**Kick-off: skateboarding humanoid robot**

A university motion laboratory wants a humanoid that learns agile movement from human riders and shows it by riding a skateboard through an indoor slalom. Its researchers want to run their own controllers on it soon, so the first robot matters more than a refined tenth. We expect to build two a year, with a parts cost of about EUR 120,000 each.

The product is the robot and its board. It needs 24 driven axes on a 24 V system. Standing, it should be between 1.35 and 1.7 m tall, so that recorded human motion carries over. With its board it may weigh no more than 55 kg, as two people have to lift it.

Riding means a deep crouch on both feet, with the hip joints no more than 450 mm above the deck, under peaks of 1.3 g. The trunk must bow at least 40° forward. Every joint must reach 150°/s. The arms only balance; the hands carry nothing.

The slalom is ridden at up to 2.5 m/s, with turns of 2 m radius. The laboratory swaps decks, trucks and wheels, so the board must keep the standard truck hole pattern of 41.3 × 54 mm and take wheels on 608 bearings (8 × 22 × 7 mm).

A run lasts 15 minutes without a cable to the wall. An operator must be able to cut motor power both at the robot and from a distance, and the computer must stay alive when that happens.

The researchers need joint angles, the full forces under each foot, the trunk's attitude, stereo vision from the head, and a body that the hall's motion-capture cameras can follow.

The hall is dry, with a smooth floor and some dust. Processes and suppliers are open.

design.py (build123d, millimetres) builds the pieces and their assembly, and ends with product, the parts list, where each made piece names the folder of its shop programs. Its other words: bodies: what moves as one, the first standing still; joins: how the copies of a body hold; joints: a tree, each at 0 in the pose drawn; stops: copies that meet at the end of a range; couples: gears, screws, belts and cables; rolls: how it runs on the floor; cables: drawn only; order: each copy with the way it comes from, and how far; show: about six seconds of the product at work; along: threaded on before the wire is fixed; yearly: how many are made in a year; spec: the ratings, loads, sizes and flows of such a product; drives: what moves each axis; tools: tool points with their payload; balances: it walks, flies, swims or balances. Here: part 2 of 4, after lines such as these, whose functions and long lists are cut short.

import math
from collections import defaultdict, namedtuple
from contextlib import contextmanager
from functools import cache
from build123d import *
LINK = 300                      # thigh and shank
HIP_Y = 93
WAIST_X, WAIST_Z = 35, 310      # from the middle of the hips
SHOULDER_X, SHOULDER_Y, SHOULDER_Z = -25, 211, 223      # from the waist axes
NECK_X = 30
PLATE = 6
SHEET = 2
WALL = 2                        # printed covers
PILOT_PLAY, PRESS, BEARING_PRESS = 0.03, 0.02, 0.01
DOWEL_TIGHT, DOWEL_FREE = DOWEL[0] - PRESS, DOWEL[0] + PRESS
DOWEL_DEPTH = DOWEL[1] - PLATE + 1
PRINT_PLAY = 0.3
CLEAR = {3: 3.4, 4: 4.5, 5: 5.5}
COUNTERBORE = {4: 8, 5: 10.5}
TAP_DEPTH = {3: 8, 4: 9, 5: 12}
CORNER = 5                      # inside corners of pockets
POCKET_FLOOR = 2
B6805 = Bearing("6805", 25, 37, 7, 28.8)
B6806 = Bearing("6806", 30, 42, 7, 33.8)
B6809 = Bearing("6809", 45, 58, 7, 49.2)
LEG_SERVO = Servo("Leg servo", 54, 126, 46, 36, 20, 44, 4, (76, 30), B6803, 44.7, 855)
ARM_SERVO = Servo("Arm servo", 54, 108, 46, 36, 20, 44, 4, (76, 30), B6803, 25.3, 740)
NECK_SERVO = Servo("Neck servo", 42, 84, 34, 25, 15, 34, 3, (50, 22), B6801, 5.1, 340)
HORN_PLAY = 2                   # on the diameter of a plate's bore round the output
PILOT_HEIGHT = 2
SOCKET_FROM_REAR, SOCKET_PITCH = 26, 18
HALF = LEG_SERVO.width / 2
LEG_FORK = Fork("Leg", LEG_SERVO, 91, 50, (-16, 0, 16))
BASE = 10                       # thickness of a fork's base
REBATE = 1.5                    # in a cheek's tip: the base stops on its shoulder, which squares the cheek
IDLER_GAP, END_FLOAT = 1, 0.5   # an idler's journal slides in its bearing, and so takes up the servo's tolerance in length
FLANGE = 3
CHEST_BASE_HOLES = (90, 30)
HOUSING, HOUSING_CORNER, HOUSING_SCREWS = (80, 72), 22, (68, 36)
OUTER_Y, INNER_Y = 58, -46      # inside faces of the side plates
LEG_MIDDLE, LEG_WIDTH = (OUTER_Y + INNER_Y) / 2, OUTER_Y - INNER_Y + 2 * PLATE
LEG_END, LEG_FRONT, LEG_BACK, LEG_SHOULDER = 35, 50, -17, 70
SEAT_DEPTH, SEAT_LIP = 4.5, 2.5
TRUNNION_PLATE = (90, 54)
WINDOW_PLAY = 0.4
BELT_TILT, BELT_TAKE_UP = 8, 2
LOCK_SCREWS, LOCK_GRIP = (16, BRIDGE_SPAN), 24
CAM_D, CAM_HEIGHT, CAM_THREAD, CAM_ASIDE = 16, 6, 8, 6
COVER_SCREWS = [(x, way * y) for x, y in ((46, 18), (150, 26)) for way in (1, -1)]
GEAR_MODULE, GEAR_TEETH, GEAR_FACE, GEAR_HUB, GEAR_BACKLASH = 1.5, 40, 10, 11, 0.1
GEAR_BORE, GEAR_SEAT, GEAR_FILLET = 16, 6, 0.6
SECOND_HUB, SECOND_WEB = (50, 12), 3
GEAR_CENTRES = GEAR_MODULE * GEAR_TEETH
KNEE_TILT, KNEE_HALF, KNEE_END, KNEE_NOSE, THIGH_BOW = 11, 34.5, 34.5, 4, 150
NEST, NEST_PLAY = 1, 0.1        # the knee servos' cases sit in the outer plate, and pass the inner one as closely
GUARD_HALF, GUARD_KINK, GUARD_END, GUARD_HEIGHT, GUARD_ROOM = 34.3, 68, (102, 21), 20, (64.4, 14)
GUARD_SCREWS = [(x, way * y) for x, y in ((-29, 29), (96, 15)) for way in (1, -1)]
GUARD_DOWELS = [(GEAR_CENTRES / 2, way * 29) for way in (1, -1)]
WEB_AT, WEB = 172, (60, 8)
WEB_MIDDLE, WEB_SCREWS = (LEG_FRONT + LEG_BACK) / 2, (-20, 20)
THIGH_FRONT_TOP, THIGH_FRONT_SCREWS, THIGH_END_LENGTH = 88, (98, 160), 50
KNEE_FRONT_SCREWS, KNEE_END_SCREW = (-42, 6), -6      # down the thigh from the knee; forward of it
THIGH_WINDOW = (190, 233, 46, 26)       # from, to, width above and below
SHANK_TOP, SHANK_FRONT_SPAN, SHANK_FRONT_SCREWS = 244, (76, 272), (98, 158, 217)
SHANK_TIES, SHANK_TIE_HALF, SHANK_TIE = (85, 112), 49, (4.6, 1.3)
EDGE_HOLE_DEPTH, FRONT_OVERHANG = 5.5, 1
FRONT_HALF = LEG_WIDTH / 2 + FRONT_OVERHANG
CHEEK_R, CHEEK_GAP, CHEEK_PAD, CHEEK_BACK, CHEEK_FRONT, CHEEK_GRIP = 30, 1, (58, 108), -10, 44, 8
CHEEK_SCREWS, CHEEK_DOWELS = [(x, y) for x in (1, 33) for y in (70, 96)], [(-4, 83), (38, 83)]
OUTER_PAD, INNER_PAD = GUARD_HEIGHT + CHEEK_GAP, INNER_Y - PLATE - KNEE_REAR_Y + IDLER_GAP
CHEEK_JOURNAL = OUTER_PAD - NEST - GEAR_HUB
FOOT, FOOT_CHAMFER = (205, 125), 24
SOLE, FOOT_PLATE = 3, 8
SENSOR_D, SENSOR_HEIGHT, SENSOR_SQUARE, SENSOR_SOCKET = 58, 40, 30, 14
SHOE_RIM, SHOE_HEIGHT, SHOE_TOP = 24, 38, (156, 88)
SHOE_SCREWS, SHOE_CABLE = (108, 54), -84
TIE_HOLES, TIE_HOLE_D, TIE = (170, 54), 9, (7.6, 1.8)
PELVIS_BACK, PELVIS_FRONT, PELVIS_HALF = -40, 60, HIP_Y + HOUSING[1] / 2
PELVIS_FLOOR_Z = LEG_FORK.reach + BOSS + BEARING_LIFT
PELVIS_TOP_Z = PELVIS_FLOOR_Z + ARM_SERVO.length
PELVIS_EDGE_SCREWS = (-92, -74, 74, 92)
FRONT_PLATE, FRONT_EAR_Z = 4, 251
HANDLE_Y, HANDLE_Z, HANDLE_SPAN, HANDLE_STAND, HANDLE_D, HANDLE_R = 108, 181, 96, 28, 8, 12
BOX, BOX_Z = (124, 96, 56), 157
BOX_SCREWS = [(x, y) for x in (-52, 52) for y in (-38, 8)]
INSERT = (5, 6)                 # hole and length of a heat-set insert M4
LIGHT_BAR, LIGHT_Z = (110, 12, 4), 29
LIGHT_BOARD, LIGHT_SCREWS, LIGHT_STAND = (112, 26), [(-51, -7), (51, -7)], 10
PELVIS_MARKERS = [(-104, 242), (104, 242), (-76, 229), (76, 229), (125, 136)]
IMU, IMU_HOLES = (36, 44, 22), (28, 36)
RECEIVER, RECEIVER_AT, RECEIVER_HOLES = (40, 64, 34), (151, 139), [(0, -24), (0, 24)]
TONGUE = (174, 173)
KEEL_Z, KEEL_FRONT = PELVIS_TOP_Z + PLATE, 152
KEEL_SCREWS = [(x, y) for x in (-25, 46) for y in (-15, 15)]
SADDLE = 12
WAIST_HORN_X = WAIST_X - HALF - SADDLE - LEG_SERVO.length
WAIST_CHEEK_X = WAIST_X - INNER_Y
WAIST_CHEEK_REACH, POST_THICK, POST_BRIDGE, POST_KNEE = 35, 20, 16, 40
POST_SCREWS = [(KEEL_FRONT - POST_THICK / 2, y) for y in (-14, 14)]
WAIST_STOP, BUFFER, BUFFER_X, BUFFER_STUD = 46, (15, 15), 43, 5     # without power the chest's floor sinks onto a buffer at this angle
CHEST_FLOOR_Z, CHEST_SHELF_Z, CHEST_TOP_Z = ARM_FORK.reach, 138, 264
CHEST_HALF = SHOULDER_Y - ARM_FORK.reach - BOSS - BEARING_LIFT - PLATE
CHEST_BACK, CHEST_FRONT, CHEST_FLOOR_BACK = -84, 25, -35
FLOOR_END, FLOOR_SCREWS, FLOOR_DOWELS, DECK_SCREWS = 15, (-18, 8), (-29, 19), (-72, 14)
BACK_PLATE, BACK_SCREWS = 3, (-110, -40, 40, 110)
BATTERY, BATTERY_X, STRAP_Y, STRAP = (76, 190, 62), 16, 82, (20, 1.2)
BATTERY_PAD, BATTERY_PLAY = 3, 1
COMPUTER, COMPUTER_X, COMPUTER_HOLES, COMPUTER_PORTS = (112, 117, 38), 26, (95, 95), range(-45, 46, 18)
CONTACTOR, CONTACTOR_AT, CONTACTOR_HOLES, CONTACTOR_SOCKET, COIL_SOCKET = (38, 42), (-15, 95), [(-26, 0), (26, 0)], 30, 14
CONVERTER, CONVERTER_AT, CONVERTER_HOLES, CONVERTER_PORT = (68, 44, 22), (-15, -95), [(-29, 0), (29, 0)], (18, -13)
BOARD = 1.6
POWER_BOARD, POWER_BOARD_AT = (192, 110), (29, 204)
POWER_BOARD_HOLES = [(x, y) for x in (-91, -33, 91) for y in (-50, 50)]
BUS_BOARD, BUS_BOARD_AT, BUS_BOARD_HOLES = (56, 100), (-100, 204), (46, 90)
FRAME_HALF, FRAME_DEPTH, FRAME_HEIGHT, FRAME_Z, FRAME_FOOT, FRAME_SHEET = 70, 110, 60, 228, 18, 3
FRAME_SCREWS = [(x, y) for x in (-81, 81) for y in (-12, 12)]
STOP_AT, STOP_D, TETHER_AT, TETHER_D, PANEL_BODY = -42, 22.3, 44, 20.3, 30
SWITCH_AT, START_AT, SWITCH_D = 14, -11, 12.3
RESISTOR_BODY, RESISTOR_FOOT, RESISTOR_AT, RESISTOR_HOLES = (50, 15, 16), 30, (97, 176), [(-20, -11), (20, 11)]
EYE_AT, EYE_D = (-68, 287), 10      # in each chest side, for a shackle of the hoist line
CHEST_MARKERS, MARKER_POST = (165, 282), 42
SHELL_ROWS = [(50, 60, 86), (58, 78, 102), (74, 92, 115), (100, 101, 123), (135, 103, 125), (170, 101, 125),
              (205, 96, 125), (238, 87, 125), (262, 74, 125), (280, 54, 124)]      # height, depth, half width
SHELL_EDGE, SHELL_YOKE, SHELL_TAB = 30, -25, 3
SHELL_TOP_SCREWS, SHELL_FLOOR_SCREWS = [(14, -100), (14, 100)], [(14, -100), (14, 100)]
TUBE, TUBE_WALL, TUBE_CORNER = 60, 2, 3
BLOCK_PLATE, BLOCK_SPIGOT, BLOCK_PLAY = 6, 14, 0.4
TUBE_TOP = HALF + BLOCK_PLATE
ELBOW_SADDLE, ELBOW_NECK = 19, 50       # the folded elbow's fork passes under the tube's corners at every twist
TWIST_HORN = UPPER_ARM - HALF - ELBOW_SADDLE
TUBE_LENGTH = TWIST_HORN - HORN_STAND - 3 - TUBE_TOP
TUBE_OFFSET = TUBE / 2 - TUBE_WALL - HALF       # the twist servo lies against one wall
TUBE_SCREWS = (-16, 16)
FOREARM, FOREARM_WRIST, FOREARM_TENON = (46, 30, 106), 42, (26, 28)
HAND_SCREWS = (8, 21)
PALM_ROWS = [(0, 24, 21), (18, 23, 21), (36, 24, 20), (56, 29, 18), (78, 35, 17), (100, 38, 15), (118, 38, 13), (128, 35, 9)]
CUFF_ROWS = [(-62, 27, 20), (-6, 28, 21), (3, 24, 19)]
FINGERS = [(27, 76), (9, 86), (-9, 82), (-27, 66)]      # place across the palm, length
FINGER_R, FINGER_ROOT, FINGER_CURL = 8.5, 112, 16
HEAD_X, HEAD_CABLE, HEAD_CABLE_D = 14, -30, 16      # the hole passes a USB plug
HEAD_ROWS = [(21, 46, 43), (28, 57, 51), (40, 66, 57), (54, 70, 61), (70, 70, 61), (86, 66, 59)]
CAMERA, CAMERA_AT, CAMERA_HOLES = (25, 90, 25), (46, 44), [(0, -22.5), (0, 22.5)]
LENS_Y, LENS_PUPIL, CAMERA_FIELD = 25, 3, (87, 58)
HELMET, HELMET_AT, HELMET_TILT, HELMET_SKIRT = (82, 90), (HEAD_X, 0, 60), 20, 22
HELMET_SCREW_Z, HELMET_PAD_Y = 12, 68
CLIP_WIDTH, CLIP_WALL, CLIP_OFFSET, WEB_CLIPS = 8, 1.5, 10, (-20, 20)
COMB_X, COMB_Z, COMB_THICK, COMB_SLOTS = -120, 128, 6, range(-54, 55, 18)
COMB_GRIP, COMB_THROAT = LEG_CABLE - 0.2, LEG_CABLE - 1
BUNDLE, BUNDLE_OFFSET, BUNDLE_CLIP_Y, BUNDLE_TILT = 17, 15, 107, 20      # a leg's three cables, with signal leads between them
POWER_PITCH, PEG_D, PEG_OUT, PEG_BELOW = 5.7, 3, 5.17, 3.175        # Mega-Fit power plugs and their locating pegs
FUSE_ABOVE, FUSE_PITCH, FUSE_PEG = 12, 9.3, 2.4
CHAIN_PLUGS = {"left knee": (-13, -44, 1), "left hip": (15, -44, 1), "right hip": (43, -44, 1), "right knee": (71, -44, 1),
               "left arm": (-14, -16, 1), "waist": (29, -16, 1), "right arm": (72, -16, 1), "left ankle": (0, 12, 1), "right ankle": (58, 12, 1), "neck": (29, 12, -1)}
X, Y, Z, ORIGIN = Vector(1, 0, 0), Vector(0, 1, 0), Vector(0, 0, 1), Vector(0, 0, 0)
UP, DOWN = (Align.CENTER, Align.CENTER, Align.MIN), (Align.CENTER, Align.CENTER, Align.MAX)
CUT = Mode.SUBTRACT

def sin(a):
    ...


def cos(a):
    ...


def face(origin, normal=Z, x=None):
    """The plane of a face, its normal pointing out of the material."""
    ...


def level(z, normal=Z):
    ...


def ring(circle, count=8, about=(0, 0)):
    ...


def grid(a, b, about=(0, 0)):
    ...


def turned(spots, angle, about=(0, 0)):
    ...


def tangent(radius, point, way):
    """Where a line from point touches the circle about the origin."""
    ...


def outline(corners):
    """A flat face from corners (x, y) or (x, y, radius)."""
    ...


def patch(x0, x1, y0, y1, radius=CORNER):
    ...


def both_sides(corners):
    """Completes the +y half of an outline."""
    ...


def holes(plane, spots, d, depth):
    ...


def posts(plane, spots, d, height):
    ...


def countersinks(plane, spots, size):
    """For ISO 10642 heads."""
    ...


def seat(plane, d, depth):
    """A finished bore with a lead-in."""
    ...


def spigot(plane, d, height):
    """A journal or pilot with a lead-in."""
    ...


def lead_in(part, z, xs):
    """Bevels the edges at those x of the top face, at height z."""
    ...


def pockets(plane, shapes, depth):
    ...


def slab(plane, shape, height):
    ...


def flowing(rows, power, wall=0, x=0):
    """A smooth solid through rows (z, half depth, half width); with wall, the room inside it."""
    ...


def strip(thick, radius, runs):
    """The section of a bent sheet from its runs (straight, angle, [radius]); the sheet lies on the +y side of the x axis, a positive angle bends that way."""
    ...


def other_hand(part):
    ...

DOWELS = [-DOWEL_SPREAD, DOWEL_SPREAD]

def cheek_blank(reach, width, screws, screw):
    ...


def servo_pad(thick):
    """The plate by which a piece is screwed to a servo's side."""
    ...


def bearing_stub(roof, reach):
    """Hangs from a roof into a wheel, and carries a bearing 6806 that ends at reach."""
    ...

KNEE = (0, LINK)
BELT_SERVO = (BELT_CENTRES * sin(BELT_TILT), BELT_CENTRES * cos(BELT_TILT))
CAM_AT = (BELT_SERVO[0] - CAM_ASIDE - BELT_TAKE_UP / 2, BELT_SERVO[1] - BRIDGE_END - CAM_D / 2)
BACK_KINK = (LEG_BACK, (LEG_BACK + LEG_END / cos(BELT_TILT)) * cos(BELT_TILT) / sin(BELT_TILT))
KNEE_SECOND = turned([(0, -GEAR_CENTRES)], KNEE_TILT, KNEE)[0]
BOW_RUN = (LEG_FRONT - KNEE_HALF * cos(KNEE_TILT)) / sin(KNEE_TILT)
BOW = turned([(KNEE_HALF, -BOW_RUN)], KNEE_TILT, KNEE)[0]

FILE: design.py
def leg_plate(far_end, way, outer, screws):
    """A side plate from its round end on; way is 1 for the thigh, -1 for the shank. The outer plate's inside is z = 0, the inner plate's z = PLATE."""
    along = lambda spots: [(x, way * y, *rest) for x, y, *rest in spots]
    shoulder, servo, top = (LEG_FRONT, LEG_SHOULDER), along([BELT_SERVO])[0], level(PLATE)
    inside, bearing = (level(0, -Z), B6809) if outer else (top, B6805)
    with BuildPart() as plate:
        with BuildSketch():
            Circle(LEG_END)
            add(outline(along([(0, 0), tangent(LEG_END, shoulder, -1), (*shoulder, 40), *far_end, (*BACK_KINK, 100), tangent(LEG_END, BACK_KINK, 1)])))
        extrude(amount=PLATE)
        seat(inside, bearing.outside - BEARING_PRESS, SEAT_DEPTH)
        holes(top, [(0, 0)], bearing.outside - 2 * SEAT_LIP, PLATE)
        with BuildSketch():
            if outer:       # a cam screw pushes bridge, slide and servo along the slots to tighten the belt
                with Locations(servo):
                    SlotCenterToCenter(BELT_TAKE_UP, LEG_SERVO.horn + HORN_PLAY, rotation=90)
                with Locations(*grid(*LOCK_SCREWS, servo)):
                    SlotCenterToCenter(BELT_TAKE_UP, CLEAR[4], rotation=90)
            else:
                with Locations(servo):
                    RectangleRounded(LEG_SERVO.width + WINDOW_PLAY, LEG_SERVO.width + WINDOW_PLAY + BELT_TAKE_UP, 3)
        extrude(amount=PLATE, mode=CUT)
        if outer:
            holes(top, along(turned(COVER_SCREWS, 90 - BELT_TILT)), 3, PLATE)
            holes(top, along([CAM_AT]), CAM_THREAD, PLATE)
        holes(top, along([(WEB_MIDDLE + x, WEB_AT) for x in WEB_SCREWS]), CLEAR[4], PLATE)
        for y in screws:
            holes(face((LEG_FRONT, way * y, PLATE / 2), X), [(0, 0)], 3, EDGE_HOLE_DEPTH)
        if not outer:
            pockets(top, [outline(along([(-21, 27, CORNER), (30, 27, CORNER), (41, 75, CORNER), (-16, 75, CORNER)])),
                          patch(LEG_BACK + 6, LEG_FRONT - 9, *sorted((way * 145, way * (WEB_AT - 8))))], PLATE - POCKET_FLOOR)
    return plate.part


def thigh_plate(outer):
    nose, heel = turned([(KNEE_HALF, KNEE_END), (-KNEE_HALF, KNEE_END)], KNEE_TILT, KNEE)
    hollow = turned([(-KNEE_HALF, -(LEG_BACK + KNEE_HALF * cos(KNEE_TILT)) / sin(KNEE_TILT))], KNEE_TILT, KNEE)[0]
    top = level(PLATE)
    with BuildPart() as plate:
        add(leg_plate([(*BOW, THIGH_BOW), (*nose, KNEE_NOSE), (*heel, CORNER), (*hollow, 100)], 1, outer, THIGH_FRONT_SCREWS))
        for spot, way in [((KNEE_HALF, s), X) for s in KNEE_FRONT_SCREWS] + [((KNEE_END_SCREW, KNEE_END), Y)]:
            holes(face((*turned([spot], KNEE_TILT, KNEE)[0], PLATE / 2), way.rotate(Axis.Z, KNEE_TILT), Z), [(0, 0)], 3, EDGE_HOLE_DEPTH)
        half = HALF + NEST_PLAY / 2
        nests = [Pos(*servo) * Rot(0, 0, KNEE_TILT) * patch(-half, half, -half, half, 3) for servo in (KNEE, KNEE_SECOND)]
        if outer:
            corners = [spot for servo in (KNEE, KNEE_SECOND) for spot in turned(grid(LEG_SERVO.square, LEG_SERVO.square), KNEE_TILT, servo)]
            pockets(Plane.XY, nests, -NEST)
            holes(top, [KNEE, KNEE_SECOND], LEG_SERVO.horn + HORN_PLAY, PLATE)
            holes(top, corners, CLEAR[4], PLATE)
            countersinks(top, corners, 4)
            holes(top, turned(GUARD_SCREWS, KNEE_TILT - 90, KNEE), 4, PLATE)
            holes(top, turned(GUARD_DOWELS, KNEE_TILT - 90, KNEE), DOWEL_FREE, PLATE)
        else:
            pockets(top, nests, PLATE)
            pockets(top, [patch(LEG_BACK + 6, LEG_FRONT - 6, WEB_AT + 8, 203)], PLATE - POCKET_FLOOR)
    return plate.part


def shank_plate(outer):
    with BuildPart() as plate:
        add(leg_plate([(LEG_FRONT, SHANK_TOP), (LEG_BACK, SHANK_TOP, 8)], -1, outer, SHANK_FRONT_SCREWS))
        holes(level(PLATE), [(x, y - LINK) for x, y in CHEEK_SCREWS], 5, PLATE)
        holes(level(PLATE), [(x, y - LINK) for x, y in CHEEK_DOWELS], DOWEL_FREE, PLATE)
        pockets(Plane.XY if outer else level(PLATE), [patch(8, 26, 6 - SHANK_TOP, -WEB_AT - 8)], (POCKET_FLOOR - PLATE) * (1 if outer else -1))
    return plate.part


@cache
def make_left_thigh_outer_plate():
    return thigh_plate(outer=True)


@cache
def make_left_thigh_inner_plate():
    return thigh_plate(outer=False)


@cache
def make_left_shank_outer_plate():
    return shank_plate(outer=True)


@cache
def make_left_shank_inner_plate():
    return shank_plate(outer=False)


def make_right_thigh_outer_plate():
    return other_hand(make_left_thigh_outer_plate())


def make_right_thigh_inner_plate():
    return other_hand(make_left_thigh_inner_plate())


def make_right_shank_outer_plate():
    return other_hand(make_left_shank_outer_plate())


def make_right_shank_inner_plate():
    return other_hand(make_left_shank_inner_plate())


def make_leg_web():
    """Spaces the side plates."""
    half = (OUTER_Y - INNER_Y) / 2
    with BuildPart() as web:
        Box(WEB[0], 2 * half, WEB[1])
        pockets(level(WEB[1] / 2), [patch(10 - WEB[0] / 2, WEB[0] / 2 - 10, 13 - half, half - 13)], WEB[1])
        holes(face((-WEB[0] / 2, 0, 0), -X), [(y, 0) for y in WEB_CLIPS], 3, TAP_DEPTH[3])
        for way in (1, -1):
            holes(face((0, way * half, 0), Y * way), [(x, 0) for x in WEB_SCREWS], 4, TAP_DEPTH[4])
    return web.part


BOW_TAKES = THIGH_BOW * math.tan(math.radians(KNEE_TILT / 2))
THIGH_FRONT_RUNS = [(BOW[1] - THIGH_FRONT_TOP - BOW_TAKES, -KNEE_TILT, THIGH_BOW), (BOW_RUN - BOW_TAKES + KNEE_END - KNEE_NOSE, -90), (THIGH_END_LENGTH, 0)]
FRONT_SCREW_Y = (LEG_WIDTH - PLATE) / 2
THIGH_FRONT_HOLES, KNEE_FRONT_HOLES, KNEE_END_HOLES = ([(s, way * FRONT_SCREW_Y) for s in row for way in (1, -1)]
                                                       for row in ([s - THIGH_FRONT_TOP for s in THIGH_FRONT_SCREWS], KNEE_FRONT_SCREWS, [-KNEE_END_SCREW]))
THIGH_FRONT_WINDOW = both_sides([(THIGH_WINDOW[0] - THIGH_FRONT_TOP, THIGH_WINDOW[2] / 2, 3), (THIGH_WINDOW[1] - THIGH_FRONT_TOP, THIGH_WINDOW[3] / 2, 3)])


def make_thigh_front():
    """x runs down the thigh; z = 0 lies on the side plates' edges."""
    forward, down = Z.rotate(Axis.Y, KNEE_TILT), X.rotate(Axis.Y, KNEE_TILT)
    knee = X * (BOW[1] - THIGH_FRONT_TOP) + down * BOW_RUN - forward * KNEE_HALF
    with BuildPart() as front:
        extrude(Plane.XZ * strip(SHEET, KNEE_NOSE, THIGH_FRONT_RUNS), amount=FRONT_HALF, both=True)
        holes(level(SHEET), THIGH_FRONT_HOLES, CLEAR[3], SHEET)
        holes(face(knee + forward * (KNEE_HALF + SHEET), forward, down), KNEE_FRONT_HOLES, CLEAR[3], SHEET)
        holes(face(knee + down * (KNEE_END + SHEET), down, -forward), KNEE_END_HOLES, CLEAR[3], SHEET)
        pockets(level(SHEET), [outline(THIGH_FRONT_WINDOW)], 3 * SHEET)
    return front.part


def make_shank_front():
    """x runs up the shank from the ankle, z outward across it; y is the sheet's thickness."""
    with BuildPart() as front:
        with BuildSketch(Plane.XZ):
            add(patch(*SHANK_FRONT_SPAN, LEG_MIDDLE - FRONT_HALF, LEG_MIDDLE + FRONT_HALF, 3))
            with Locations(*[(s, LEG_MIDDLE + way * FRONT_SCREW_Y) for s in SHANK_FRONT_SCREWS for way in (1, -1)]):
                Circle(CLEAR[3] / 2, mode=CUT)
            with Locations(*[(s, LEG_MIDDLE + way * (SHANK_TIE_HALF + 0.7)) for s in SHANK_TIES for way in (1, -1)]):
                SlotOverall(8, 2.4, mode=CUT)
        extrude(amount=SHEET / 2, both=True)
    return front.part


# ================================================================ knee
def gear_outline():
    """Involute teeth of 20 degrees, one tooth on +x."""
    pitch = GEAR_MODULE * GEAR_TEETH / 2
    base, root, tip = pitch * cos(20), pitch - 1.25 * GEAR_MODULE, pitch + GEAR_MODULE
    involute = lambda r: math.degrees(math.tan(math.acos(base / r)) - math.acos(base / r))
    half = lambda r: 90 / GEAR_TEETH - math.degrees(GEAR_BACKLASH / 2 / pitch) + involute(pitch) - involute(max(r, base))
    spot = lambda r, angle: Vector(r * cos(angle), r * sin(angle))
    edges, step = [], 360 / GEAR_TEETH
    for k in range(GEAR_TEETH):
        rise, fall = ([spot(r, k * step + way * half(r)) for r in (root, pitch, tip)] for way in (-1, 1))
        edges += [Edge.make_three_point_arc(*rise), Edge.make_line(rise[2], fall[2]), Edge.make_three_point_arc(*fall[::-1]),
                  Edge.make_line(fall[0], spot(root, (k + 1) * step - half(root)))]
    return Face(Wire(edges))


KNEE_DOWELS = [(way * LEG_SERVO.circle / 2, 0) for way in (1, -1)]


def make_knee_gear():
    with BuildPart() as gear:
        extrude(gear_outline(), amount=GEAR_FACE, dir=Z)
        posts(Plane.XY, [(0, 0)], LEG_SERVO.horn, GEAR_HUB)
        spigot(level(GEAR_HUB), LEG_SERVO.pilot - PILOT_PLAY, PILOT_HEIGHT)
        seat(level(0, -Z), LEG_SERVO.pilot, GEAR_SEAT)
        fillet([edge for edge in gear.edges().filter_by(GeomType.CIRCLE) if abs(edge.arc_center.Z - GEAR_SEAT) < 0.01], GEAR_FILLET)
        holes(level(0, -Z), [(0, 0)], GEAR_BORE, GEAR_HUB + PILOT_HEIGHT)
        holes(level(GEAR_HUB), ring(LEG_SERVO.circle), CLEAR[3], GEAR_HUB)
        holes(level(GEAR_HUB), KNEE_DOWELS, DOWEL_FREE, GEAR_HUB)
    return gear.part


def make_second_knee_gear():
    """Hollow, for the bearing that takes its tooth force."""
    with BuildPart() as gear:
        extrude(gear_outline(), amount=GEAR_FACE, dir=Z)
        posts(Plane.XY, [(0, 0)], *SECOND_HUB)
        seat(level(SECOND_HUB[1]), B6806.outside, SECOND_HUB[1] - SECOND_WEB)
        fillet([edge for edge in gear.edges().filter_by(GeomType.CIRCLE) if any((edge.arc_center - Z * z).length < 0.01 for z in (SECOND_WEB, GEAR_FACE))], GEAR_FILLET)
        holes(level(SECOND_WEB), [(0, 0)], LEG_SERVO.pilot, SECOND_WEB)
        holes(level(SECOND_WEB), ring(LEG_SERVO.circle), CLEAR[3], SECOND_WEB)
    return gear.part


def make_gear_guard():      # stands 20 proud of the thigh under the outer cheek, because the servos are longer than the thigh is wide
    """Shuts both gears in with their grease and carries a bearing for each. z = 0 lies on the outer plate; x runs up the thigh from the knee."""
    room_d, room = GUARD_ROOM
    under, top = level(0, -Z), level(GUARD_HEIGHT)
    with BuildPart() as guard:
        slab(Plane.XY, outline(both_sides([(-GUARD_HALF, GUARD_HALF, CORNER), (GUARD_KINK, GUARD_HALF, 30), (*GUARD_END, 6)])), GUARD_HEIGHT)
        holes(under, [(0, 0), (GEAR_CENTRES, 0)], room_d, room)
        pockets(under, [patch(0, GEAR_CENTRES, -21, 21, 0)], room)
        fillet([edge for edge in guard.edges().filter_by(Axis.Z) if abs(abs(edge.center().Y) - 21) < 0.01 and 0 < edge.center().X < GEAR_CENTRES], 2)
        seat(level(room, -Z), B6809.outside - BEARING_PRESS, NEST + GEAR_HUB + B6809.width - room)
        holes(top, [(0, 0)], B6809.outside - 2 * SEAT_LIP, GUARD_HEIGHT)
        bearing_stub(face((GEAR_CENTRES, 0, room), -Z), room - NEST - SECOND_HUB[1] + B6806.width)
        holes(top, GUARD_SCREWS, CLEAR[4], GUARD_HEIGHT)
        holes(top, GUARD_SCREWS, COUNTERBORE[4], GUARD_HEIGHT - PLATE)
        holes(under, GUARD_DOWELS, DOWEL_TIGHT, DOWEL_DEPTH)
    return guard.part


def knee_cheek(outer):
    """About the knee's axis. The outer cheek is driven, and has its pad and journal below its plate; the inner one idles, and has its pad above."""
    near, far = CHEEK_PAD
    brow, waist = (CHEEK_FRONT, 36), (CHEEK_BACK, near)
    pad = outline([(CHEEK_BACK, near), (CHEEK_FRONT, near), (CHEEK_FRONT, far, 4), (CHEEK_BACK, far, 4)])
    hollow = [patch(8, 26, near + 5, far - 5, 7)]
    with BuildPart() as part:
        with BuildSketch():
            Circle(CHEEK_R)
            add(outline([(0, 0), tangent(CHEEK_R, brow, -1), (*brow, 15), (CHEEK_FRONT, far, 4), (CHEEK_BACK, far, 4), waist, tangent(CHEEK_R, waist, 1)]))
        extrude(amount=PLATE)
        if outer:
            shoulder = CHEEK_JOURNAL - B6809.width - END_FLOAT
            slab(level(-OUTER_PAD), pad, OUTER_PAD)
            posts(level(0, -Z), [(0, 0)], B6809.split - 0.2, shoulder)
            spigot(level(-shoulder, -Z), B6809.bore - PILOT_PLAY, CHEEK_JOURNAL - shoulder)
            seat(level(-CHEEK_JOURNAL, -Z), LEG_SERVO.pilot, CHEEK_JOURNAL + PLATE)
            holes(level(PLATE), ring(LEG_SERVO.circle), CLEAR[3], CHEEK_JOURNAL + PLATE)
            holes(level(-CHEEK_JOURNAL, -Z), KNEE_DOWELS, DOWEL_TIGHT, DOWEL_DEPTH)
            holes(level(PLATE), CHEEK_SCREWS, CLEAR[5], PLATE + OUTER_PAD)
            holes(level(PLATE), CHEEK_SCREWS, COUNTERBORE[5], PLATE + OUTER_PAD - CHEEK_GRIP)
            holes(level(DOWEL_DEPTH - OUTER_PAD), CHEEK_DOWELS, DOWEL_TIGHT, DOWEL_DEPTH)
            pockets(Plane.XY, hollow, OUTER_PAD)
        else:
            top = PLATE + INNER_PAD
            slab(level(PLATE), pad, INNER_PAD)
            seat(level(0, -Z), LEG_SERVO.pilot, PLATE)
            holes(level(PLATE), ring(LEG_SERVO.circle), 3, PLATE)
            holes(level(top), CHEEK_SCREWS, CLEAR[5], top)
            holes(level(top - CHEEK_GRIP), CHEEK_SCREWS, COUNTERBORE[5], top - CHEEK_GRIP)
            holes(level(top), CHEEK_DOWELS, DOWEL_TIGHT, DOWEL_DEPTH)
            pockets(level(top), hollow, INNER_PAD)
    return part.part


def make_left_knee_outer_cheek():
    return knee_cheek(outer=True)


def make_left_knee_inner_cheek():
    return knee_cheek(outer=False)


def make_right_knee_outer_cheek():
    return other_hand(knee_cheek(outer=True))


def make_right_knee_inner_cheek():
    return other_hand(knee_cheek(outer=False))


# ================================================================ feet
def foot_outline(size=FOOT, inset=0):
    x, y, cut = size[0] / 2 - inset, size[1] / 2 - inset, FOOT_CHAMFER * size[1] / FOOT[1] - 0.6 * inset
    return outline(both_sides([(-x, y - cut, 12), (cut - x, y, 12), (x - cut, y, 12), (x, y - cut, 12)]))


def make_sole():
    with BuildPart() as sole:
        slab(Plane.XY, foot_outline(), SOLE)
        holes(level(SOLE), grid(*TIE_HOLES), TIE_HOLE_D, SOLE)
    return sole.part


def make_foot_plate():
    top = level(FOOT_PLATE)
    with BuildPart() as plate:
        slab(Plane.XY, foot_outline(), FOOT_PLATE)
        bays = [patch(-44, 44, *sorted((way * 35, way * 56))) for way in (1, -1)] + [patch(*sorted((way * 36, way * 96)), -19, 19) for way in (1, -1)]
        bays += [outline([(i * x, j * y, CORNER) for x, y in ((50, 35), (96, 35), (75, 56), (50, 56))]) for i in (1, -1) for j in (1, -1)]
        pockets(top, bays, FOOT_PLATE - POCKET_FLOOR)
        holes(top, grid(SENSOR_SQUARE, SENSOR_SQUARE), CLEAR[4], FOOT_PLATE)
        countersinks(level(0, -Z), grid(SENSOR_SQUARE, SENSOR_SQUARE), 4)
        holes(top, grid(*SHOE_SCREWS), 3, FOOT_PLATE)
        holes(top, grid(*TIE_HOLES), TIE_HOLE_D, FOOT_PLATE)
    return plate.part


def make_shoe():
    with BuildPart() as shoe:
        for wall, mode in ((0, Mode.ADD), (WALL, CUT)):
            rim, top = foot_outline(inset=wall), foot_outline(SHOE_TOP, wall / 2)
            loft([rim, Pos(0, 0, SHOE_RIM - wall * 0.6) * rim, Pos(0, 0, SHOE_HEIGHT - wall) * top], ruled=True, mode=mode)
        for x, y in grid(*SHOE_SCREWS):     # three-cornered wells for the screws
            i, j = math.copysign(1, x), math.copysign(1, y)
            well = lambda grow: outline([(x - i * (24 + 2.4 * grow), y + j * (7 + grow), 3 + grow), (x + i * (9 + grow), y + j * (7 + grow), 3 + grow), (x + i * (9 + grow), y - j * (15 + 1.9 * grow), 3 + grow)])
            slab(Plane.XY, well(WALL), SHOE_HEIGHT - 1)
            pockets(level(SHOE_HEIGHT), [well(0)], SHOE_HEIGHT - FLANGE)
        holes(level(FLANGE), grid(*SHOE_SCREWS), CLEAR[3], FLANGE)
        holes(level(SHOE_HEIGHT), [(0, 0)], SENSOR_D + 3, 2 * WALL)
        holes(level(SHOE_HEIGHT), grid(*TIE_HOLES), TIE_HOLE_D, SHOE_HEIGHT)
        holes(level(SHOE_HEIGHT), [(SHOE_CABLE, 0)], 12, 12)     # the sensor's cable
    return shoe.part

# ================================================================ pelvis and waist
def pelvis_plate():
    with BuildPart() as plate:
        slab(Plane.XY, outline(both_sides([(PELVIS_BACK, PELVIS_HALF, 12), (34, PELVIS_HALF, 20), (PELVIS_FRONT, 100)])), PLATE)
        for way in (1, -1):
            holes(level(PLATE), grid(ARM_SERVO.square, ARM_SERVO.square, (0, way * HIP_Y)), CLEAR[4], PLATE)
        pockets(level(PLATE), [patch(-12, 32, *sorted((way * 31, way * 56))) for way in (1, -1)], PLATE)
        holes(face((PELVIS_FRONT, 0, PLATE / 2), X), [(y, 0) for y in PELVIS_EDGE_SCREWS], 4, TAP_DEPTH[4] + 2)
    return plate.part


def make_pelvis_floor():
    with BuildPart() as floor:
        add(pelvis_plate())
        holes(level(PLATE), [(0, HIP_Y), (0, -HIP_Y)], ARM_SERVO.horn + HORN_PLAY, PLATE)
        holes(level(PLATE), [spot for way in (1, -1) for spot in grid(*HOUSING_SCREWS, (0, way * HIP_Y))], CLEAR[4], PLATE)
        holes(level(PLATE), grid(*IMU_HOLES), CLEAR[3], PLATE)
        pockets(level(PLATE), [patch(26, 52, -24, 24)], PLATE)
        holes(face((PELVIS_BACK, 0, PLATE / 2), -X), [(y, 0) for y, _ in COMB_SCREWS], 3, TAP_DEPTH[3])
    return floor.part


def make_pelvis_top():
    with BuildPart() as top:
        add(pelvis_plate())
        holes(level(PLATE), [(0, HIP_Y), (0, -HIP_Y)], 40, PLATE)
        holes(level(PLATE), KEEL_SCREWS, 5, PLATE)
        pockets(level(PLATE), [patch(-14, 36, -20, 20)], PLATE)
    return top.part


PELVIS_FRONT_SCREWS = [(y, z + PLATE / 2) for y in PELVIS_EDGE_SCREWS for z in (PELVIS_FLOOR_Z, PELVIS_TOP_Z)]
HANDLE_SCREWS = grid(2 * HANDLE_Y, HANDLE_SPAN, (0, HANDLE_Z))


def make_pelvis_front():
    """x runs to the robot's left, y up. The tongue on the left carries the radio receiver on its back, clear of handle and thigh."""
    top, foot, sill = level(FRONT_PLATE), PELVIS_FLOOR_Z - 2, PELVIS_FLOOR_Z + 14
    ear = [(116, FRONT_EAR_Z, 5), (66, FRONT_EAR_Z, 5), (40, KEEL_Z - 1, 5)]
    with BuildPart() as plate:
        slab(Plane.XY, outline([(-116, foot, 5), (TONGUE[0], foot, 8), (*TONGUE, 8), (116, TONGUE[1], 5), *ear, *[(-x, y, r) for x, y, r in reversed(ear)]]), FRONT_PLATE)
        holes(top, PELVIS_FRONT_SCREWS + HANDLE_SCREWS, CLEAR[4], FRONT_PLATE)
        holes(top, turned(RECEIVER_HOLES, 0, RECEIVER_AT), CLEAR[3], FRONT_PLATE)
        holes(top, [(x, BOX_Z + y) for x, y in BOX_SCREWS], 3, FRONT_PLATE)
        holes(top, PELVIS_MARKERS, 4, FRONT_PLATE)
        pockets(top, [patch(-44, 44, sill, sill + 78)] + [patch(*sorted((way * 68, way * 98)), sill, sill + 84) for way in (1, -1)], FRONT_PLATE)
    return plate.part


def make_handle():
    half = HANDLE_SPAN / 2
    with BuildPart() as handle:
        with BuildLine() as path:
            FilletPolyline((-half, 0, 0), (-half, 0, HANDLE_STAND), (half, 0, HANDLE_STAND), (half, 0, 0), radius=HANDLE_R)
        with BuildSketch(face((-half, 0, 0))):
            Circle(HANDLE_D / 2)
        sweep(path=path.line)
        holes(level(0, -Z), [(-half, 0), (half, 0)], 4, 10)
    return handle.part


BOX_MARKER = (-25, -18)
LIGHT_POSTS = [(x, LIGHT_Z + y) for x, y in LIGHT_SCREWS]


def make_pelvis_box():
    """x runs to the robot's left, y up, z forward."""
    w, h, depth = BOX[0] / 2, BOX[1] / 2, BOX[2]
    bar = [size / 2 + PRINT_PLAY for size in LIGHT_BAR[:2]]
    with BuildPart() as box:
        slab(Plane.XY, patch(-w, w, -h, h, 5), depth)
        fillet(box.edges().group_by(Axis.Z)[-1], 2)
        pockets(level(depth - LIGHT_BAR[2] + 1), [patch(WALL - w, w - WALL, WALL - h, h - WALL, 3)], depth)
        posts(Plane.XY, BOX_SCREWS, 10.5, depth - 1)
        holes(level(depth), BOX_SCREWS, 6.5, depth - 4)
        holes(level(4), BOX_SCREWS, CLEAR[3], 4)
        posts(level(depth - LIGHT_STAND), LIGHT_POSTS, 7, LIGHT_STAND - 1)
        holes(level(depth - 1.4), LIGHT_POSTS, 2.2, LIGHT_STAND)
        posts(level(depth - 9), [BOX_MARKER], 11, 8)
        holes(level(depth), [BOX_MARKER], *INSERT)
        pockets(level(depth), [Pos(0, LIGHT_Z) * patch(-bar[0], bar[0], -bar[1], bar[1], 2 + PRINT_PLAY)], 1.5)
        pockets(level(depth), [Pos(0, LIGHT_Z) * patch(2 - LIGHT_BAR[0] / 2, LIGHT_BAR[0] / 2 - 2, 3 - LIGHT_BAR[1] / 2, LIGHT_BAR[1] / 2 - 3, 1)], LIGHT_BAR[2])
    return box.part


def make_light_bar():
    with BuildPart() as bar:
        with BuildSketch():
            RectangleRounded(*LIGHT_BAR[:2], 2)
        extrude(amount=LIGHT_BAR[2])
    return bar.part


def circuit_board(size, spots):
    with BuildPart() as board:
        with BuildSketch():
            Rectangle(*size)
        extrude(amount=BOARD)
        holes(level(BOARD), spots, 3.2, BOARD)
    return board.part


def make_light_board():
    return circuit_board(LIGHT_BOARD, LIGHT_SCREWS)


def plug_columns(chain):
    """The ankles' plugs have a fourth column, for the force sensor's supply."""
    return 4 if "ankle" in chain else 3


def fuse_place(chain):
    x, y, side = CHAIN_PLUGS[chain]
    return x + side * (FUSE_PITCH - POWER_PITCH * (plug_columns(chain) - 1)) / 2, y + FUSE_ABOVE


def make_power_board():
    with BuildPart() as board:
        add(circuit_board(POWER_BOARD, POWER_BOARD_HOLES))
        for chain, (x, y, _) in CHAIN_PLUGS.items():
            reach = PEG_OUT + POWER_PITCH * (plug_columns(chain) - 1) / 2
            holes(level(BOARD), [(x + way * reach, y - PEG_BELOW) for way in (1, -1)], PEG_D, BOARD)
            holes(level(BOARD), [fuse_place(chain)], FUSE_PEG, BOARD)
    return board.part


def make_bus_board():
    return circuit_board(BUS_BOARD, grid(*BUS_BOARD_HOLES))


def make_waist_keel():
    half, top, rear = LEG_FORK.width / 2, level(BASE), WAIST_HORN_X - REBATE
    with BuildPart() as keel:
        slab(Plane.XY, patch(rear, KEEL_FRONT, -half, half, 0), BASE)
        lead_in(keel, BASE, [rear])
        holes(top, KEEL_SCREWS + POST_SCREWS, CLEAR[5], BASE)
        pockets(top, [patch(x0, x1, 8 - half, half - 8) for x0, x1 in ((-14, 36), (57, 128))], BASE - POCKET_FLOOR)      # solid behind, where the roll torque twists it
        holes(face((rear, 0, BASE / 2), -X), [(y, 0) for y in DOWELS], DOWEL_TIGHT, DOWEL_DEPTH + REBATE)
        holes(face((rear, 0, BASE / 2), -X), [(y, 0) for y in LEG_FORK.screws], 4, TAP_DEPTH[4] + REBATE)
    return keel.part


WAIST_CHEEK_SCREWS = [(WAIST_CHEEK_REACH - POST_BRIDGE / 2, y) for y in LEG_FORK.screws]
POST_PLANE = face((0, 0, KEEL_Z + BASE), -Y)
BUFFER_SEAT = Plane(Pos(WAIST_X, 0, WAIST_Z) * Rot(Y=WAIST_STOP) * Pos(BUFFER_X, 0, CHEST_FLOOR_Z - BUFFER[1]))


def make_waist_post():
    """Cranked, so that the chest can lean forward over it, onto the buffer on its nose. x forward, y up from the keel."""
    back, low, half = WAIST_CHEEK_X + PLATE, WAIST_Z - WAIST_CHEEK_REACH - KEEL_Z - BASE, LEG_FORK.width / 2
    nose = Plane(POST_PLANE.location.inverse() * BUFFER_SEAT.location)
    crest, foot = (nose.origin + nose.x_dir * s for s in (-BUFFER[0] / 2 - 1, (nose.origin.Y - low) / sin(WAIST_STOP)))
    with BuildPart() as post:
        slab(level(-half), outline([(KEEL_FRONT - POST_THICK, 0), (KEEL_FRONT, 0), (KEEL_FRONT, POST_KNEE, 8), (foot.X, low, 8), (crest.X, crest.Y), (back, crest.Y),
                                    (back, low), (back + POST_BRIDGE, low, 10), (KEEL_FRONT - POST_THICK, POST_KNEE - POST_THICK, 10)]), 2 * half)
        holes(face(ORIGIN, -Y), POST_SCREWS, 5, TAP_DEPTH[5])
        holes(face((back, low + POST_BRIDGE / 2, 0), -X, Z), [(y, 0) for y in LEG_FORK.screws], 4, TAP_DEPTH[4])
        holes(nose, [(0, 0)], 4, BUFFER_STUD + 2.5)
    return post.part


def make_waist_cheek():
    with BuildPart() as part:
        add(cheek_blank(WAIST_CHEEK_REACH, LEG_FORK.width, WAIST_CHEEK_SCREWS, 4))
        seat(level(0, -Z), B6805.outside - BEARING_PRESS, SEAT_DEPTH)
        holes(level(PLATE), [(0, 0)], B6805.outside - 2 * SEAT_LIP, PLATE)
    return part.part


def make_waist_saddle():
    """Joins the end of the roll servo (above) to the side of the pitch servo (z = 0)."""
    with BuildPart() as part:
        add(servo_pad(PLATE))
        slab(level(PLATE), patch(-HALF - 1, HALF + 1, -HALF, HALF, 0), SADDLE - PLATE)
        corners = grid(LEG_SERVO.square, LEG_SERVO.square)
        holes(level(SADDLE), corners, CLEAR[4], SADDLE)
        holes(level(0, -Z), corners, 8, SADDLE - PLATE)
        holes(level(SADDLE), [(0, 0)], 42, SADDLE)
    return part.part


# ================================================================ chest
def deck_outline(back, tongue, half):
    """A level plate between the chest's sides; its tongue reaches forward into the shell."""
    return outline(both_sides([(back, CHEST_HALF), (CHEST_FRONT, CHEST_HALF), (CHEST_FRONT, half, CORNER), (tongue, half, 8)]))


def chest_deck(tongue, half):
    with BuildPart() as plate:
        slab(Plane.XY, deck_outline(CHEST_BACK, tongue, half), PLATE)
        for way in (1, -1):
            holes(face((0, way * CHEST_HALF, PLATE / 2), Y * way), [(x, 0) for x in DECK_SCREWS], 4, TAP_DEPTH[4])
        holes(face((CHEST_BACK, 0, PLATE / 2), -X), [(y, 0) for y in BACK_SCREWS], 3, TAP_DEPTH[3])
    return plate.part


def make_chest_floor():
    """A tray: its raised ends stop the battery, and are dowelled and screwed to the chest's sides."""
    top, edge, stop = level(PLATE), BATTERY_X + BATTERY[0] / 2, (BATTERY[1] + BATTERY_PLAY) / 2
    with BuildPart() as floor:
        slab(Plane.XY, deck_outline(CHEST_FLOOR_BACK, edge, BATTERY[1] / 2), PLATE)
        for way in (1, -1):
            end = face((0, way * CHEST_HALF, FLOOR_END / 2), Y * way)
            slab(Plane.XY, patch(CHEST_FLOOR_BACK, CHEST_FRONT, *sorted((way * stop, way * CHEST_HALF)), 0), FLOOR_END)
            pockets(level(FLOOR_END), [patch(CHEST_FLOOR_BACK + 6, 7, *sorted((way * (stop + 4), way * (CHEST_HALF - 16))))], FLOOR_END - POCKET_FLOOR)
            holes(end, [(x, 0) for x in FLOOR_SCREWS], 5, TAP_DEPTH[5] + 1)
            holes(end, [(x, 0) for x in FLOOR_DOWELS], DOWEL_TIGHT, DOWEL_DEPTH)
        holes(top, grid(*CHEST_BASE_HOLES[::-1]), 5, PLATE)
        holes(level(0, -Z), SHELL_FLOOR_SCREWS, 3, TAP_DEPTH[3])
        holes(face((CHEST_FLOOR_BACK, 0, FLOOR_END / 2), -X), [(way * BUNDLE_CLIP_Y, 0) for way in (1, -1)], 3, TAP_DEPTH[3])
        slot = edge - BATTERY[0]
        pockets(top, [patch(slot - 5, slot, way * STRAP_Y - 12.5, way * STRAP_Y + 12.5, 2.4) for way in (1, -1)], PLATE)
        pockets(top, [patch(-22, 30, -36, 36)], PLATE)
    return floor.part


def make_battery_pad():
    with BuildPart() as pad:
        with BuildSketch():
            RectangleRounded(*BATTERY[:2], 8)
        extrude(amount=BATTERY_PAD)
    return pad.part


def make_chest_shelf():
    top = level(PLATE)
    with BuildPart() as shelf:
        add(chest_deck(COMPUTER_X + COMPUTER[0] / 2, 56))
        holes(top, grid(*COMPUTER_HOLES, (COMPUTER_X, 0)) + turned(CONVERTER_HOLES, 0, CONVERTER_AT), CLEAR[3], PLATE)
        holes(top, turned(CONTACTOR_HOLES, 0, CONTACTOR_AT), 4, PLATE)
        pockets(top, [patch(-72, 74, -40, 40)] + [patch(-72, -29, *sorted((way * 47, way * 84))) for way in (1, -1)], PLATE)
        for y0, y1 in ((56, 84), (104, 119)):
            pockets(top, [patch(-16 if y0 < 100 else -62, 17, *sorted((way * y0, way * y1))) for way in (1, -1)], PLATE)
    return shelf.part


def make_chest_top():
    top = level(PLATE)
    with BuildPart() as plate:
        add(chest_deck(NECK_X + 26, 28))
        holes(top, [(NECK_X, 0)], NECK_SERVO.horn + HORN_PLAY, PLATE)
        holes(top, grid(NECK_SERVO.square, NECK_SERVO.square, (NECK_X, 0)), CLEAR[3], PLATE)
        holes(top, SHELL_TOP_SCREWS, 3, PLATE)
        pockets(top, [patch(-72, 2, -30, 30)] + [patch(-54, 4, *sorted((way * 38, way * 118))) for way in (1, -1)], PLATE)
    return plate.part


SIDE_SCREWS = [(x, z + PLATE / 2) for x in DECK_SCREWS for z in (CHEST_SHELF_Z, CHEST_TOP_Z)]
SIDE_FLOOR_SCREWS, SIDE_DOWELS = ([(x, CHEST_FLOOR_Z + FLOOR_END / 2) for x in xs] for xs in (FLOOR_SCREWS, FLOOR_DOWELS))


def make_chest_side():
    """In the chest's own x and z; y is the thickness."""
    out, roof, ear, crest = Plane.XZ.offset(PLATE / 2), CHEST_TOP_Z + PLATE + 2, CHEST_MARKERS[1] + 7, EYE_AT[1] + 12
    with BuildPart() as side:
        slab(Plane.XZ.offset(-PLATE / 2), outline([(CHEST_FLOOR_BACK, CHEST_FLOOR_Z - 2, 5), (CHEST_FRONT, CHEST_FLOOR_Z - 2, 3), (CHEST_FRONT, ear, 3),
                                                   (CHEST_FRONT - 14, ear, 4), (CHEST_FRONT - 32, roof, 8), (EYE_AT[0] + 22, roof, 8), (EYE_AT[0] + 14, crest, 8),
                                                   (CHEST_BACK, crest, 8), (CHEST_BACK, CHEST_SHELF_Z - 8, 10)]), PLATE)
        holes(out, [(SHOULDER_X, SHOULDER_Z)], ARM_SERVO.horn + HORN_PLAY, PLATE)
        holes(out, SIDE_SCREWS + turned(grid(ARM_SERVO.square, ARM_SERVO.square) + grid(*HOUSING_SCREWS), 90, (SHOULDER_X, SHOULDER_Z)), CLEAR[4], PLATE)
        holes(out, SIDE_FLOOR_SCREWS, CLEAR[5], PLATE)
        holes(out, SIDE_DOWELS, DOWEL_FREE, PLATE)
        holes(out, [EYE_AT], EYE_D, PLATE)
        pockets(out, [outline([(-33, 78, CORNER), (16, 78, CORNER), (16, 132, CORNER), (-71, 132, CORNER)]), patch(-75, 13, 151, 181), patch(-77, -62, 191, 258)], PLATE)
        for z in CHEST_MARKERS:
            holes(face((CHEST_FRONT, 0, z), X), [(0, 0)], 4, 6.5)
    return side.part


BACK_PLATE_SCREWS = [(y, z + PLATE / 2) for y in BACK_SCREWS for z in (CHEST_SHELF_Z, CHEST_TOP_Z)]
STANDOFFS = {"Power board": turned(POWER_BOARD_HOLES, 180, POWER_BOARD_AT), "Bus board": grid(*BUS_BOARD_HOLES, BUS_BOARD_AT)}


def make_chest_back():
    """x runs to the robot's left, y up; the boards stand on its front face."""
    top = level(BACK_PLATE)
    with BuildPart() as plate:
        slab(Plane.XY, patch(-CHEST_HALF, CHEST_HALF, CHEST_SHELF_Z - 2, CHEST_TOP_Z + PLATE + 2, 4), BACK_PLATE)
        holes(top, BACK_PLATE_SCREWS, CLEAR[3], BACK_PLATE)
        holes(top, STANDOFFS["Power board"] + STANDOFFS["Bus board"] + turned(FRAME_SCREWS, 0, (0, FRAME_Z)) + [(RESISTOR_AT[0] + x, RESISTOR_AT[1] - y) for x, y in RESISTOR_HOLES], 3, BACK_PLATE)
        pockets(top, [patch(-58, 58, 148, 260), patch(96, 120, 202, 244), patch(-116, -84, 152, 194)], BACK_PLATE)
    return plate.part


FRAME_RUNS = [(FRAME_FOOT - FRAME_SHEET, 90), (FRAME_DEPTH - 4 * FRAME_SHEET, -90), (2 * FRAME_HALF - 4 * FRAME_SHEET, -90), (FRAME_DEPTH - 4 * FRAME_SHEET, 90), (FRAME_FOOT - FRAME_SHEET, 0)]
PANEL = {"Stop button": (STOP_AT, STOP_D), "Start button": (START_AT, SWITCH_D), "Main switch": (SWITCH_AT, SWITCH_D), "Tether socket": (TETHER_AT, TETHER_D)}
FRAME_WINDOW = (18, FRAME_DEPTH - 18, FRAME_HEIGHT / 2 - 12)


def make_back_frame():
    """A hat section; z = 0 lies on the chest's back."""
    with BuildPart() as frame:
        extrude(face((-FRAME_HALF - FRAME_FOOT, 0, 0), -Y) * strip(FRAME_SHEET, FRAME_SHEET, FRAME_RUNS), amount=FRAME_HEIGHT / 2, both=True)
        holes(level(FRAME_SHEET), FRAME_SCREWS, CLEAR[3], FRAME_SHEET)
        for x, d in PANEL.values():
            holes(level(FRAME_DEPTH), [(x, 0)], d, FRAME_SHEET)
        pockets(face((FRAME_HALF, 0, 0), X, Z), [patch(FRAME_WINDOW[0], FRAME_WINDOW[1], -FRAME_WINDOW[2], FRAME_WINDOW[2])], 2 * FRAME_HALF)
    return frame.part


COMB_SCREWS = [(y, CHEST_SHELF_Z + PLATE / 2) for y in BACK_SCREWS[1:3]]
COMB_PLANES = {"chest": Plane.XY, "pelvis": face((PELVIS_BACK - CHEST_BACK + BACK_PLATE, 0, PELVIS_FLOOR_Z + CHEST_SHELF_Z + PLATE), -Z)}
BUNDLE_PLANE = face((CHEST_FLOOR_BACK, BUNDLE_CLIP_Y, CHEST_FLOOR_Z + FLOOR_END / 2), -X, Vector(0, -cos(BUNDLE_TILT), -sin(BUNDLE_TILT)))


def make_cable_comb():
    """In the chest's own frame. The cables of legs and waist snap into it, which takes their pull off the plugs.
    A second one, upside down on the pelvis floor, parts the waist's loops from those of the hips."""
    root, half, top = CHEST_BACK - BACK_PLATE, COMB_SLOTS[-1] + 10, level(COMB_Z + COMB_THICK)
    with BuildPart() as comb:
        slab(level(COMB_Z), outline(both_sides([(root, half), (COMB_X - 7, half, 4)])), COMB_THICK)
        slab(level(COMB_Z), patch(root - FLANGE, root, -half, half, 0), CHEST_SHELF_Z + 9 - COMB_Z)
        holes(face((root, 0, 0), X), COMB_SCREWS, CLEAR[3], FLANGE)
        holes(top, [(COMB_X, y) for y in COMB_SLOTS], COMB_GRIP, COMB_THICK)
        pockets(top, [Pos(COMB_X, y) * outline(both_sides([(0, COMB_THROAT / 2), (-4, COMB_THROAT / 2), (-8, COMB_THROAT / 2 + 2)])) for y in COMB_SLOTS], COMB_THICK)
    return comb.part


def make_chest_shell():
    low, high, roof = SHELL_ROWS[0][0], SHELL_ROWS[-1][0], CHEST_TOP_Z + PLATE
    kept = outline([(SHELL_EDGE + 8, low + 1), (120, low + 1), (120, high - 1), (SHELL_YOKE, high - 1), (SHELL_YOKE, roof + 4), (SHELL_EDGE, roof + 1, 2),
                    (SHELL_EDGE + 8, 215, 60), (SHELL_EDGE, 110, 60)])
    with BuildPart() as shell:
        add(flowing(SHELL_ROWS, 4))
        add(flowing(SHELL_ROWS, 4, 2.5) & Pos(0, 0, low + 3) * Box(300, 300, high - low - 6, align=UP, mode=Mode.PRIVATE), mode=CUT)
        extrude(Plane.XZ * kept, amount=140, both=True, mode=Mode.INTERSECT)
        pockets(level(high), [outline(both_sides([(SHELL_YOKE, 62), (NECK_X + 58, 62, 54)]))], high - roof - 1)      # the neck
        pockets(level(low + 7), [outline(both_sides([(0, 72), (66, 72, 30)]))], 8)   # the waist fork and its buffer
        for spots, z, rise in ((SHELL_TOP_SCREWS, roof, high - 2 - roof), (SHELL_FLOOR_SCREWS, CHEST_FLOOR_Z - SHELL_TAB, SHELL_TAB)):
            for x, y in spots:
                slab(level(z), patch(x - 6, 40, y - 5, y + 5, 2), rise)
            holes(level(z + 12), spots, CLEAR[3], 12)
        holes(level(high), SHELL_TOP_SCREWS, 6.5, high - roof - SHELL_TAB)
    return shell.part


# ================================================================ arms
def make_shoulder_block():
    """Closes the upper arm's tube; z = 0 lies on the roll servo."""
    half = TUBE / 2 - TUBE_WALL - BLOCK_PLAY / 2
    with BuildPart() as block:
        slab(Plane.XY, patch(-TRUNNION_PLATE[0] / 2, TRUNNION_PLATE[0] / 2, -TUBE / 2, TUBE / 2, 6), BLOCK_PLATE)
        slab(level(BLOCK_PLATE), patch(-half, half, -half, half, 3), BLOCK_SPIGOT)
        holes(level(BLOCK_PLATE), grid(*ARM_SERVO.side), CLEAR[4], BLOCK_PLATE)
        pockets(level(BLOCK_PLATE + BLOCK_SPIGOT), [patch(4 - half, half - 4, 11 - half, half - 11, 7)], BLOCK_PLATE + BLOCK_SPIGOT)
        for way in (1, -1):
            holes(face((0, way * half, BLOCK_PLATE + BLOCK_SPIGOT / 2), Y * way), [(x, 0) for x in TUBE_SCREWS], 4, 8)
    return block.part


TWIST_MIDDLE = TWIST_HORN - TUBE_TOP - ARM_SERVO.length / 2
TWIST_SOCKETS = TWIST_MIDDLE - ARM_SERVO.length / 2 + SOCKET_FROM_REAR


def make_upper_arm():
    """z runs from the shoulder block to the elbow; the twist servo is screwed to the wall at +x."""
    with BuildPart() as tube:
        with BuildSketch():
            RectangleRounded(TUBE, TUBE, TUBE_CORNER)
            RectangleRounded(TUBE - 2 * TUBE_WALL, TUBE - 2 * TUBE_WALL, TUBE_CORNER - TUBE_WALL, mode=CUT)
        extrude(amount=TUBE_LENGTH)
        holes(face((0, TUBE / 2, BLOCK_SPIGOT / 2), Y), [(x, 0) for x in TUBE_SCREWS], CLEAR[4], TUBE)
        holes(face((TUBE / 2, 0, TWIST_MIDDLE), X, Z), grid(*ARM_SERVO.side), CLEAR[4], TUBE_WALL)
        holes(face((TUBE_OFFSET, TUBE / 2, TWIST_SOCKETS), Y), [(way * SOCKET_PITCH / 2, 0) for way in (1, -1)], 15, TUBE)
    return tube.part


def make_elbow_saddle():
    """Joins the output of the twist servo (above) to the side of the elbow servo (z = 0)."""
    with BuildPart() as part:
        add(servo_pad(PLATE))
        posts(Plane.XY, [(0, 0)], ELBOW_NECK, ELBOW_SADDLE)
        holes(level(0, -Z), [(0, 0)], ELBOW_NECK - 7, ELBOW_SADDLE - PLATE)
        seat(level(ELBOW_SADDLE), ARM_SERVO.pilot, PLATE)
        holes(level(ELBOW_SADDLE), ring(ARM_SERVO.circle), CLEAR[3], PLATE)
    return part.part


FOREARM_SCREWS = [spot for spot in ring(ARM_SERVO.circle) if abs(spot[0]) > abs(spot[1])]


def make_forearm():
    """x runs from the elbow fork to the hand; z is the thickness."""
    wide, thick, length = FOREARM
    with BuildPart() as arm:
        slab(level(-thick / 2), outline(both_sides([(0, wide / 2), (30, wide / 2), (length, FOREARM_WRIST / 2), (length, FOREARM_TENON[0] / 2, 4.5),
                                                    (length + FOREARM_TENON[1], FOREARM_TENON[0] / 2, 2)])), thick)
        pockets(level(thick / 2), [patch(45, 88, -11, 11, 7)], thick)
        pockets(level(thick / 2), [patch(14, 40, -18, 18, 7)], thick - POCKET_FLOOR)
        holes(face(ORIGIN, -X, Y), FOREARM_SCREWS, 3, TAP_DEPTH[3] + 0.5)
        holes(level(-thick / 2, -Z), [(length + s, 0) for s in HAND_SCREWS], 3, TAP_DEPTH[3])
    return arm.part


def finger(start, end, radius):
    with BuildPart() as bone:
        with BuildSketch(Plane.XZ):
            SlotCenterPoint((0, (end - start).length / 2), (0, 0), 2 * radius)
            split(bisect_by=Plane.YZ)
        revolve(axis=Axis.Z)
    return Plane(start, z_dir=end - start) * bone.part


@cache
def make_left_hand():
    """z runs to the fingertips, the thumb is at +x, the back at -y."""
    socket, thick = FOREARM_TENON[0] / 2 + PRINT_PLAY, FOREARM[1] / 2 + PRINT_PLAY
    with BuildPart() as hand:
        add(flowing(PALM_ROWS, 2.8))
        loft([level(z) * patch(-x, x, -y, y, 8) for z, x, y in CUFF_ROWS], ruled=True)
        loft([level(z) * patch(-wide / 2 - PRINT_PLAY, wide / 2 + PRINT_PLAY, -thick, thick, 0) for z, wide in ((CUFF_ROWS[0][0], FOREARM[0]), (0, FOREARM_WRIST))], ruled=True, mode=CUT)
        for x, length in FINGERS:
            root = Vector(x, 0, FINGER_ROOT)
            knuckle = root + Vector(0, 0.03, 1) * (0.55 * length)
            add(finger(root, knuckle, FINGER_R))
            add(finger(knuckle, knuckle + Vector(0, sin(FINGER_CURL), cos(FINGER_CURL)) * (0.45 * length), FINGER_R - 0.7))
        ball, knuckle, tip = Vector(16, 3, 50), Vector(38, 12, 80), Vector(44, 18, 106)
        add(finger(ball, knuckle, FINGER_R + 2.5))
        add(finger(knuckle, tip, FINGER_R + 0.5))
        pockets(level(FOREARM_TENON[1] + 12), [patch(-socket, socket, -thick, thick, 0)], FOREARM_TENON[1] + 12)
        loft([level(z) * patch(-x, x, -y, y, 4) for z, x, y in ((FOREARM_TENON[1] + 11, 12, 14), (74, 25, 12), (106, 30, 9))], ruled=True, mode=CUT)
        pockets(level(4.5), [patch(-socket - 4.5, socket + 4.5, -thick, thick, 0)], 4.5)
        back = face((0, -thick - 3, 0), -Y, Z)
        holes(back, [(s, 0) for s in HAND_SCREWS], CLEAR[3], 4)
        holes(back.offset(6), [(s, 0) for s in HAND_SCREWS], 6.5, 6)
    return hand.part


def make_right_hand():
    return other_hand(make_left_hand())


# ================================================================ head
HELMET_PLANE = Plane(Location(HELMET_AT) * Rot(0, -HELMET_TILT, 0))
HELMET_SCREW = HELMET_PLANE.from_local_coords((0, 0, HELMET_SCREW_Z))
HEAD_SCREWS = grid(*NECK_SERVO.side[::-1])


def camera_field(reach):
    """What the two lenses see at that distance; the head's window leaves it free."""
    wide, high = (LENS_PUPIL + reach * math.tan(math.radians(angle / 2)) for angle in CAMERA_FIELD)
    return face((CAMERA_AT[0] + CAMERA[0] / 2 + reach, 0, CAMERA_AT[1] + CAMERA[2] / 2), X) * patch(-LENS_Y - wide, LENS_Y + wide, -high, high, 2.5)


def make_head():
    floor, brow = HEAD_ROWS[0][0], HEAD_ROWS[-1][0]
    camera = [(CAMERA_AT[0] + x, y) for x, y in CAMERA_HOLES]
    with BuildPart() as head:
        add(flowing(HEAD_ROWS, 2.6, x=HEAD_X))
        add(flowing(HEAD_ROWS[:-1] + [(brow + 1, *HEAD_ROWS[-1][1:])], 2.6, WALL, HEAD_X) & Pos(0, 0, floor + FLANGE) * Box(300, 300, brow, align=UP, mode=Mode.PRIVATE), mode=CUT)
        posts(level(floor + 1), camera, 11, CAMERA_AT[1] - floor - 1)
        holes(level(CAMERA_AT[1] - FLANGE), camera, 6.5, 30)
        holes(level(CAMERA_AT[1]), camera, CLEAR[3], FLANGE)
        holes(level(floor + FLANGE), HEAD_SCREWS, CLEAR[3], FLANGE)
        loft([camera_field(reach) for reach in (0, 35)], ruled=True, mode=CUT)
        holes(level(floor + 10), [(HEAD_CABLE, 0)], HEAD_CABLE_D, 10)
        for way in (1, -1):
            pad = face((HELMET_SCREW.X, way * HELMET_PAD_Y, HELMET_SCREW.Z), Y * way)
            posts(pad.offset(-14), [(0, 0)], 9, 14)
            holes(pad, [(0, 0)], 2.3, 11)
    return head.part
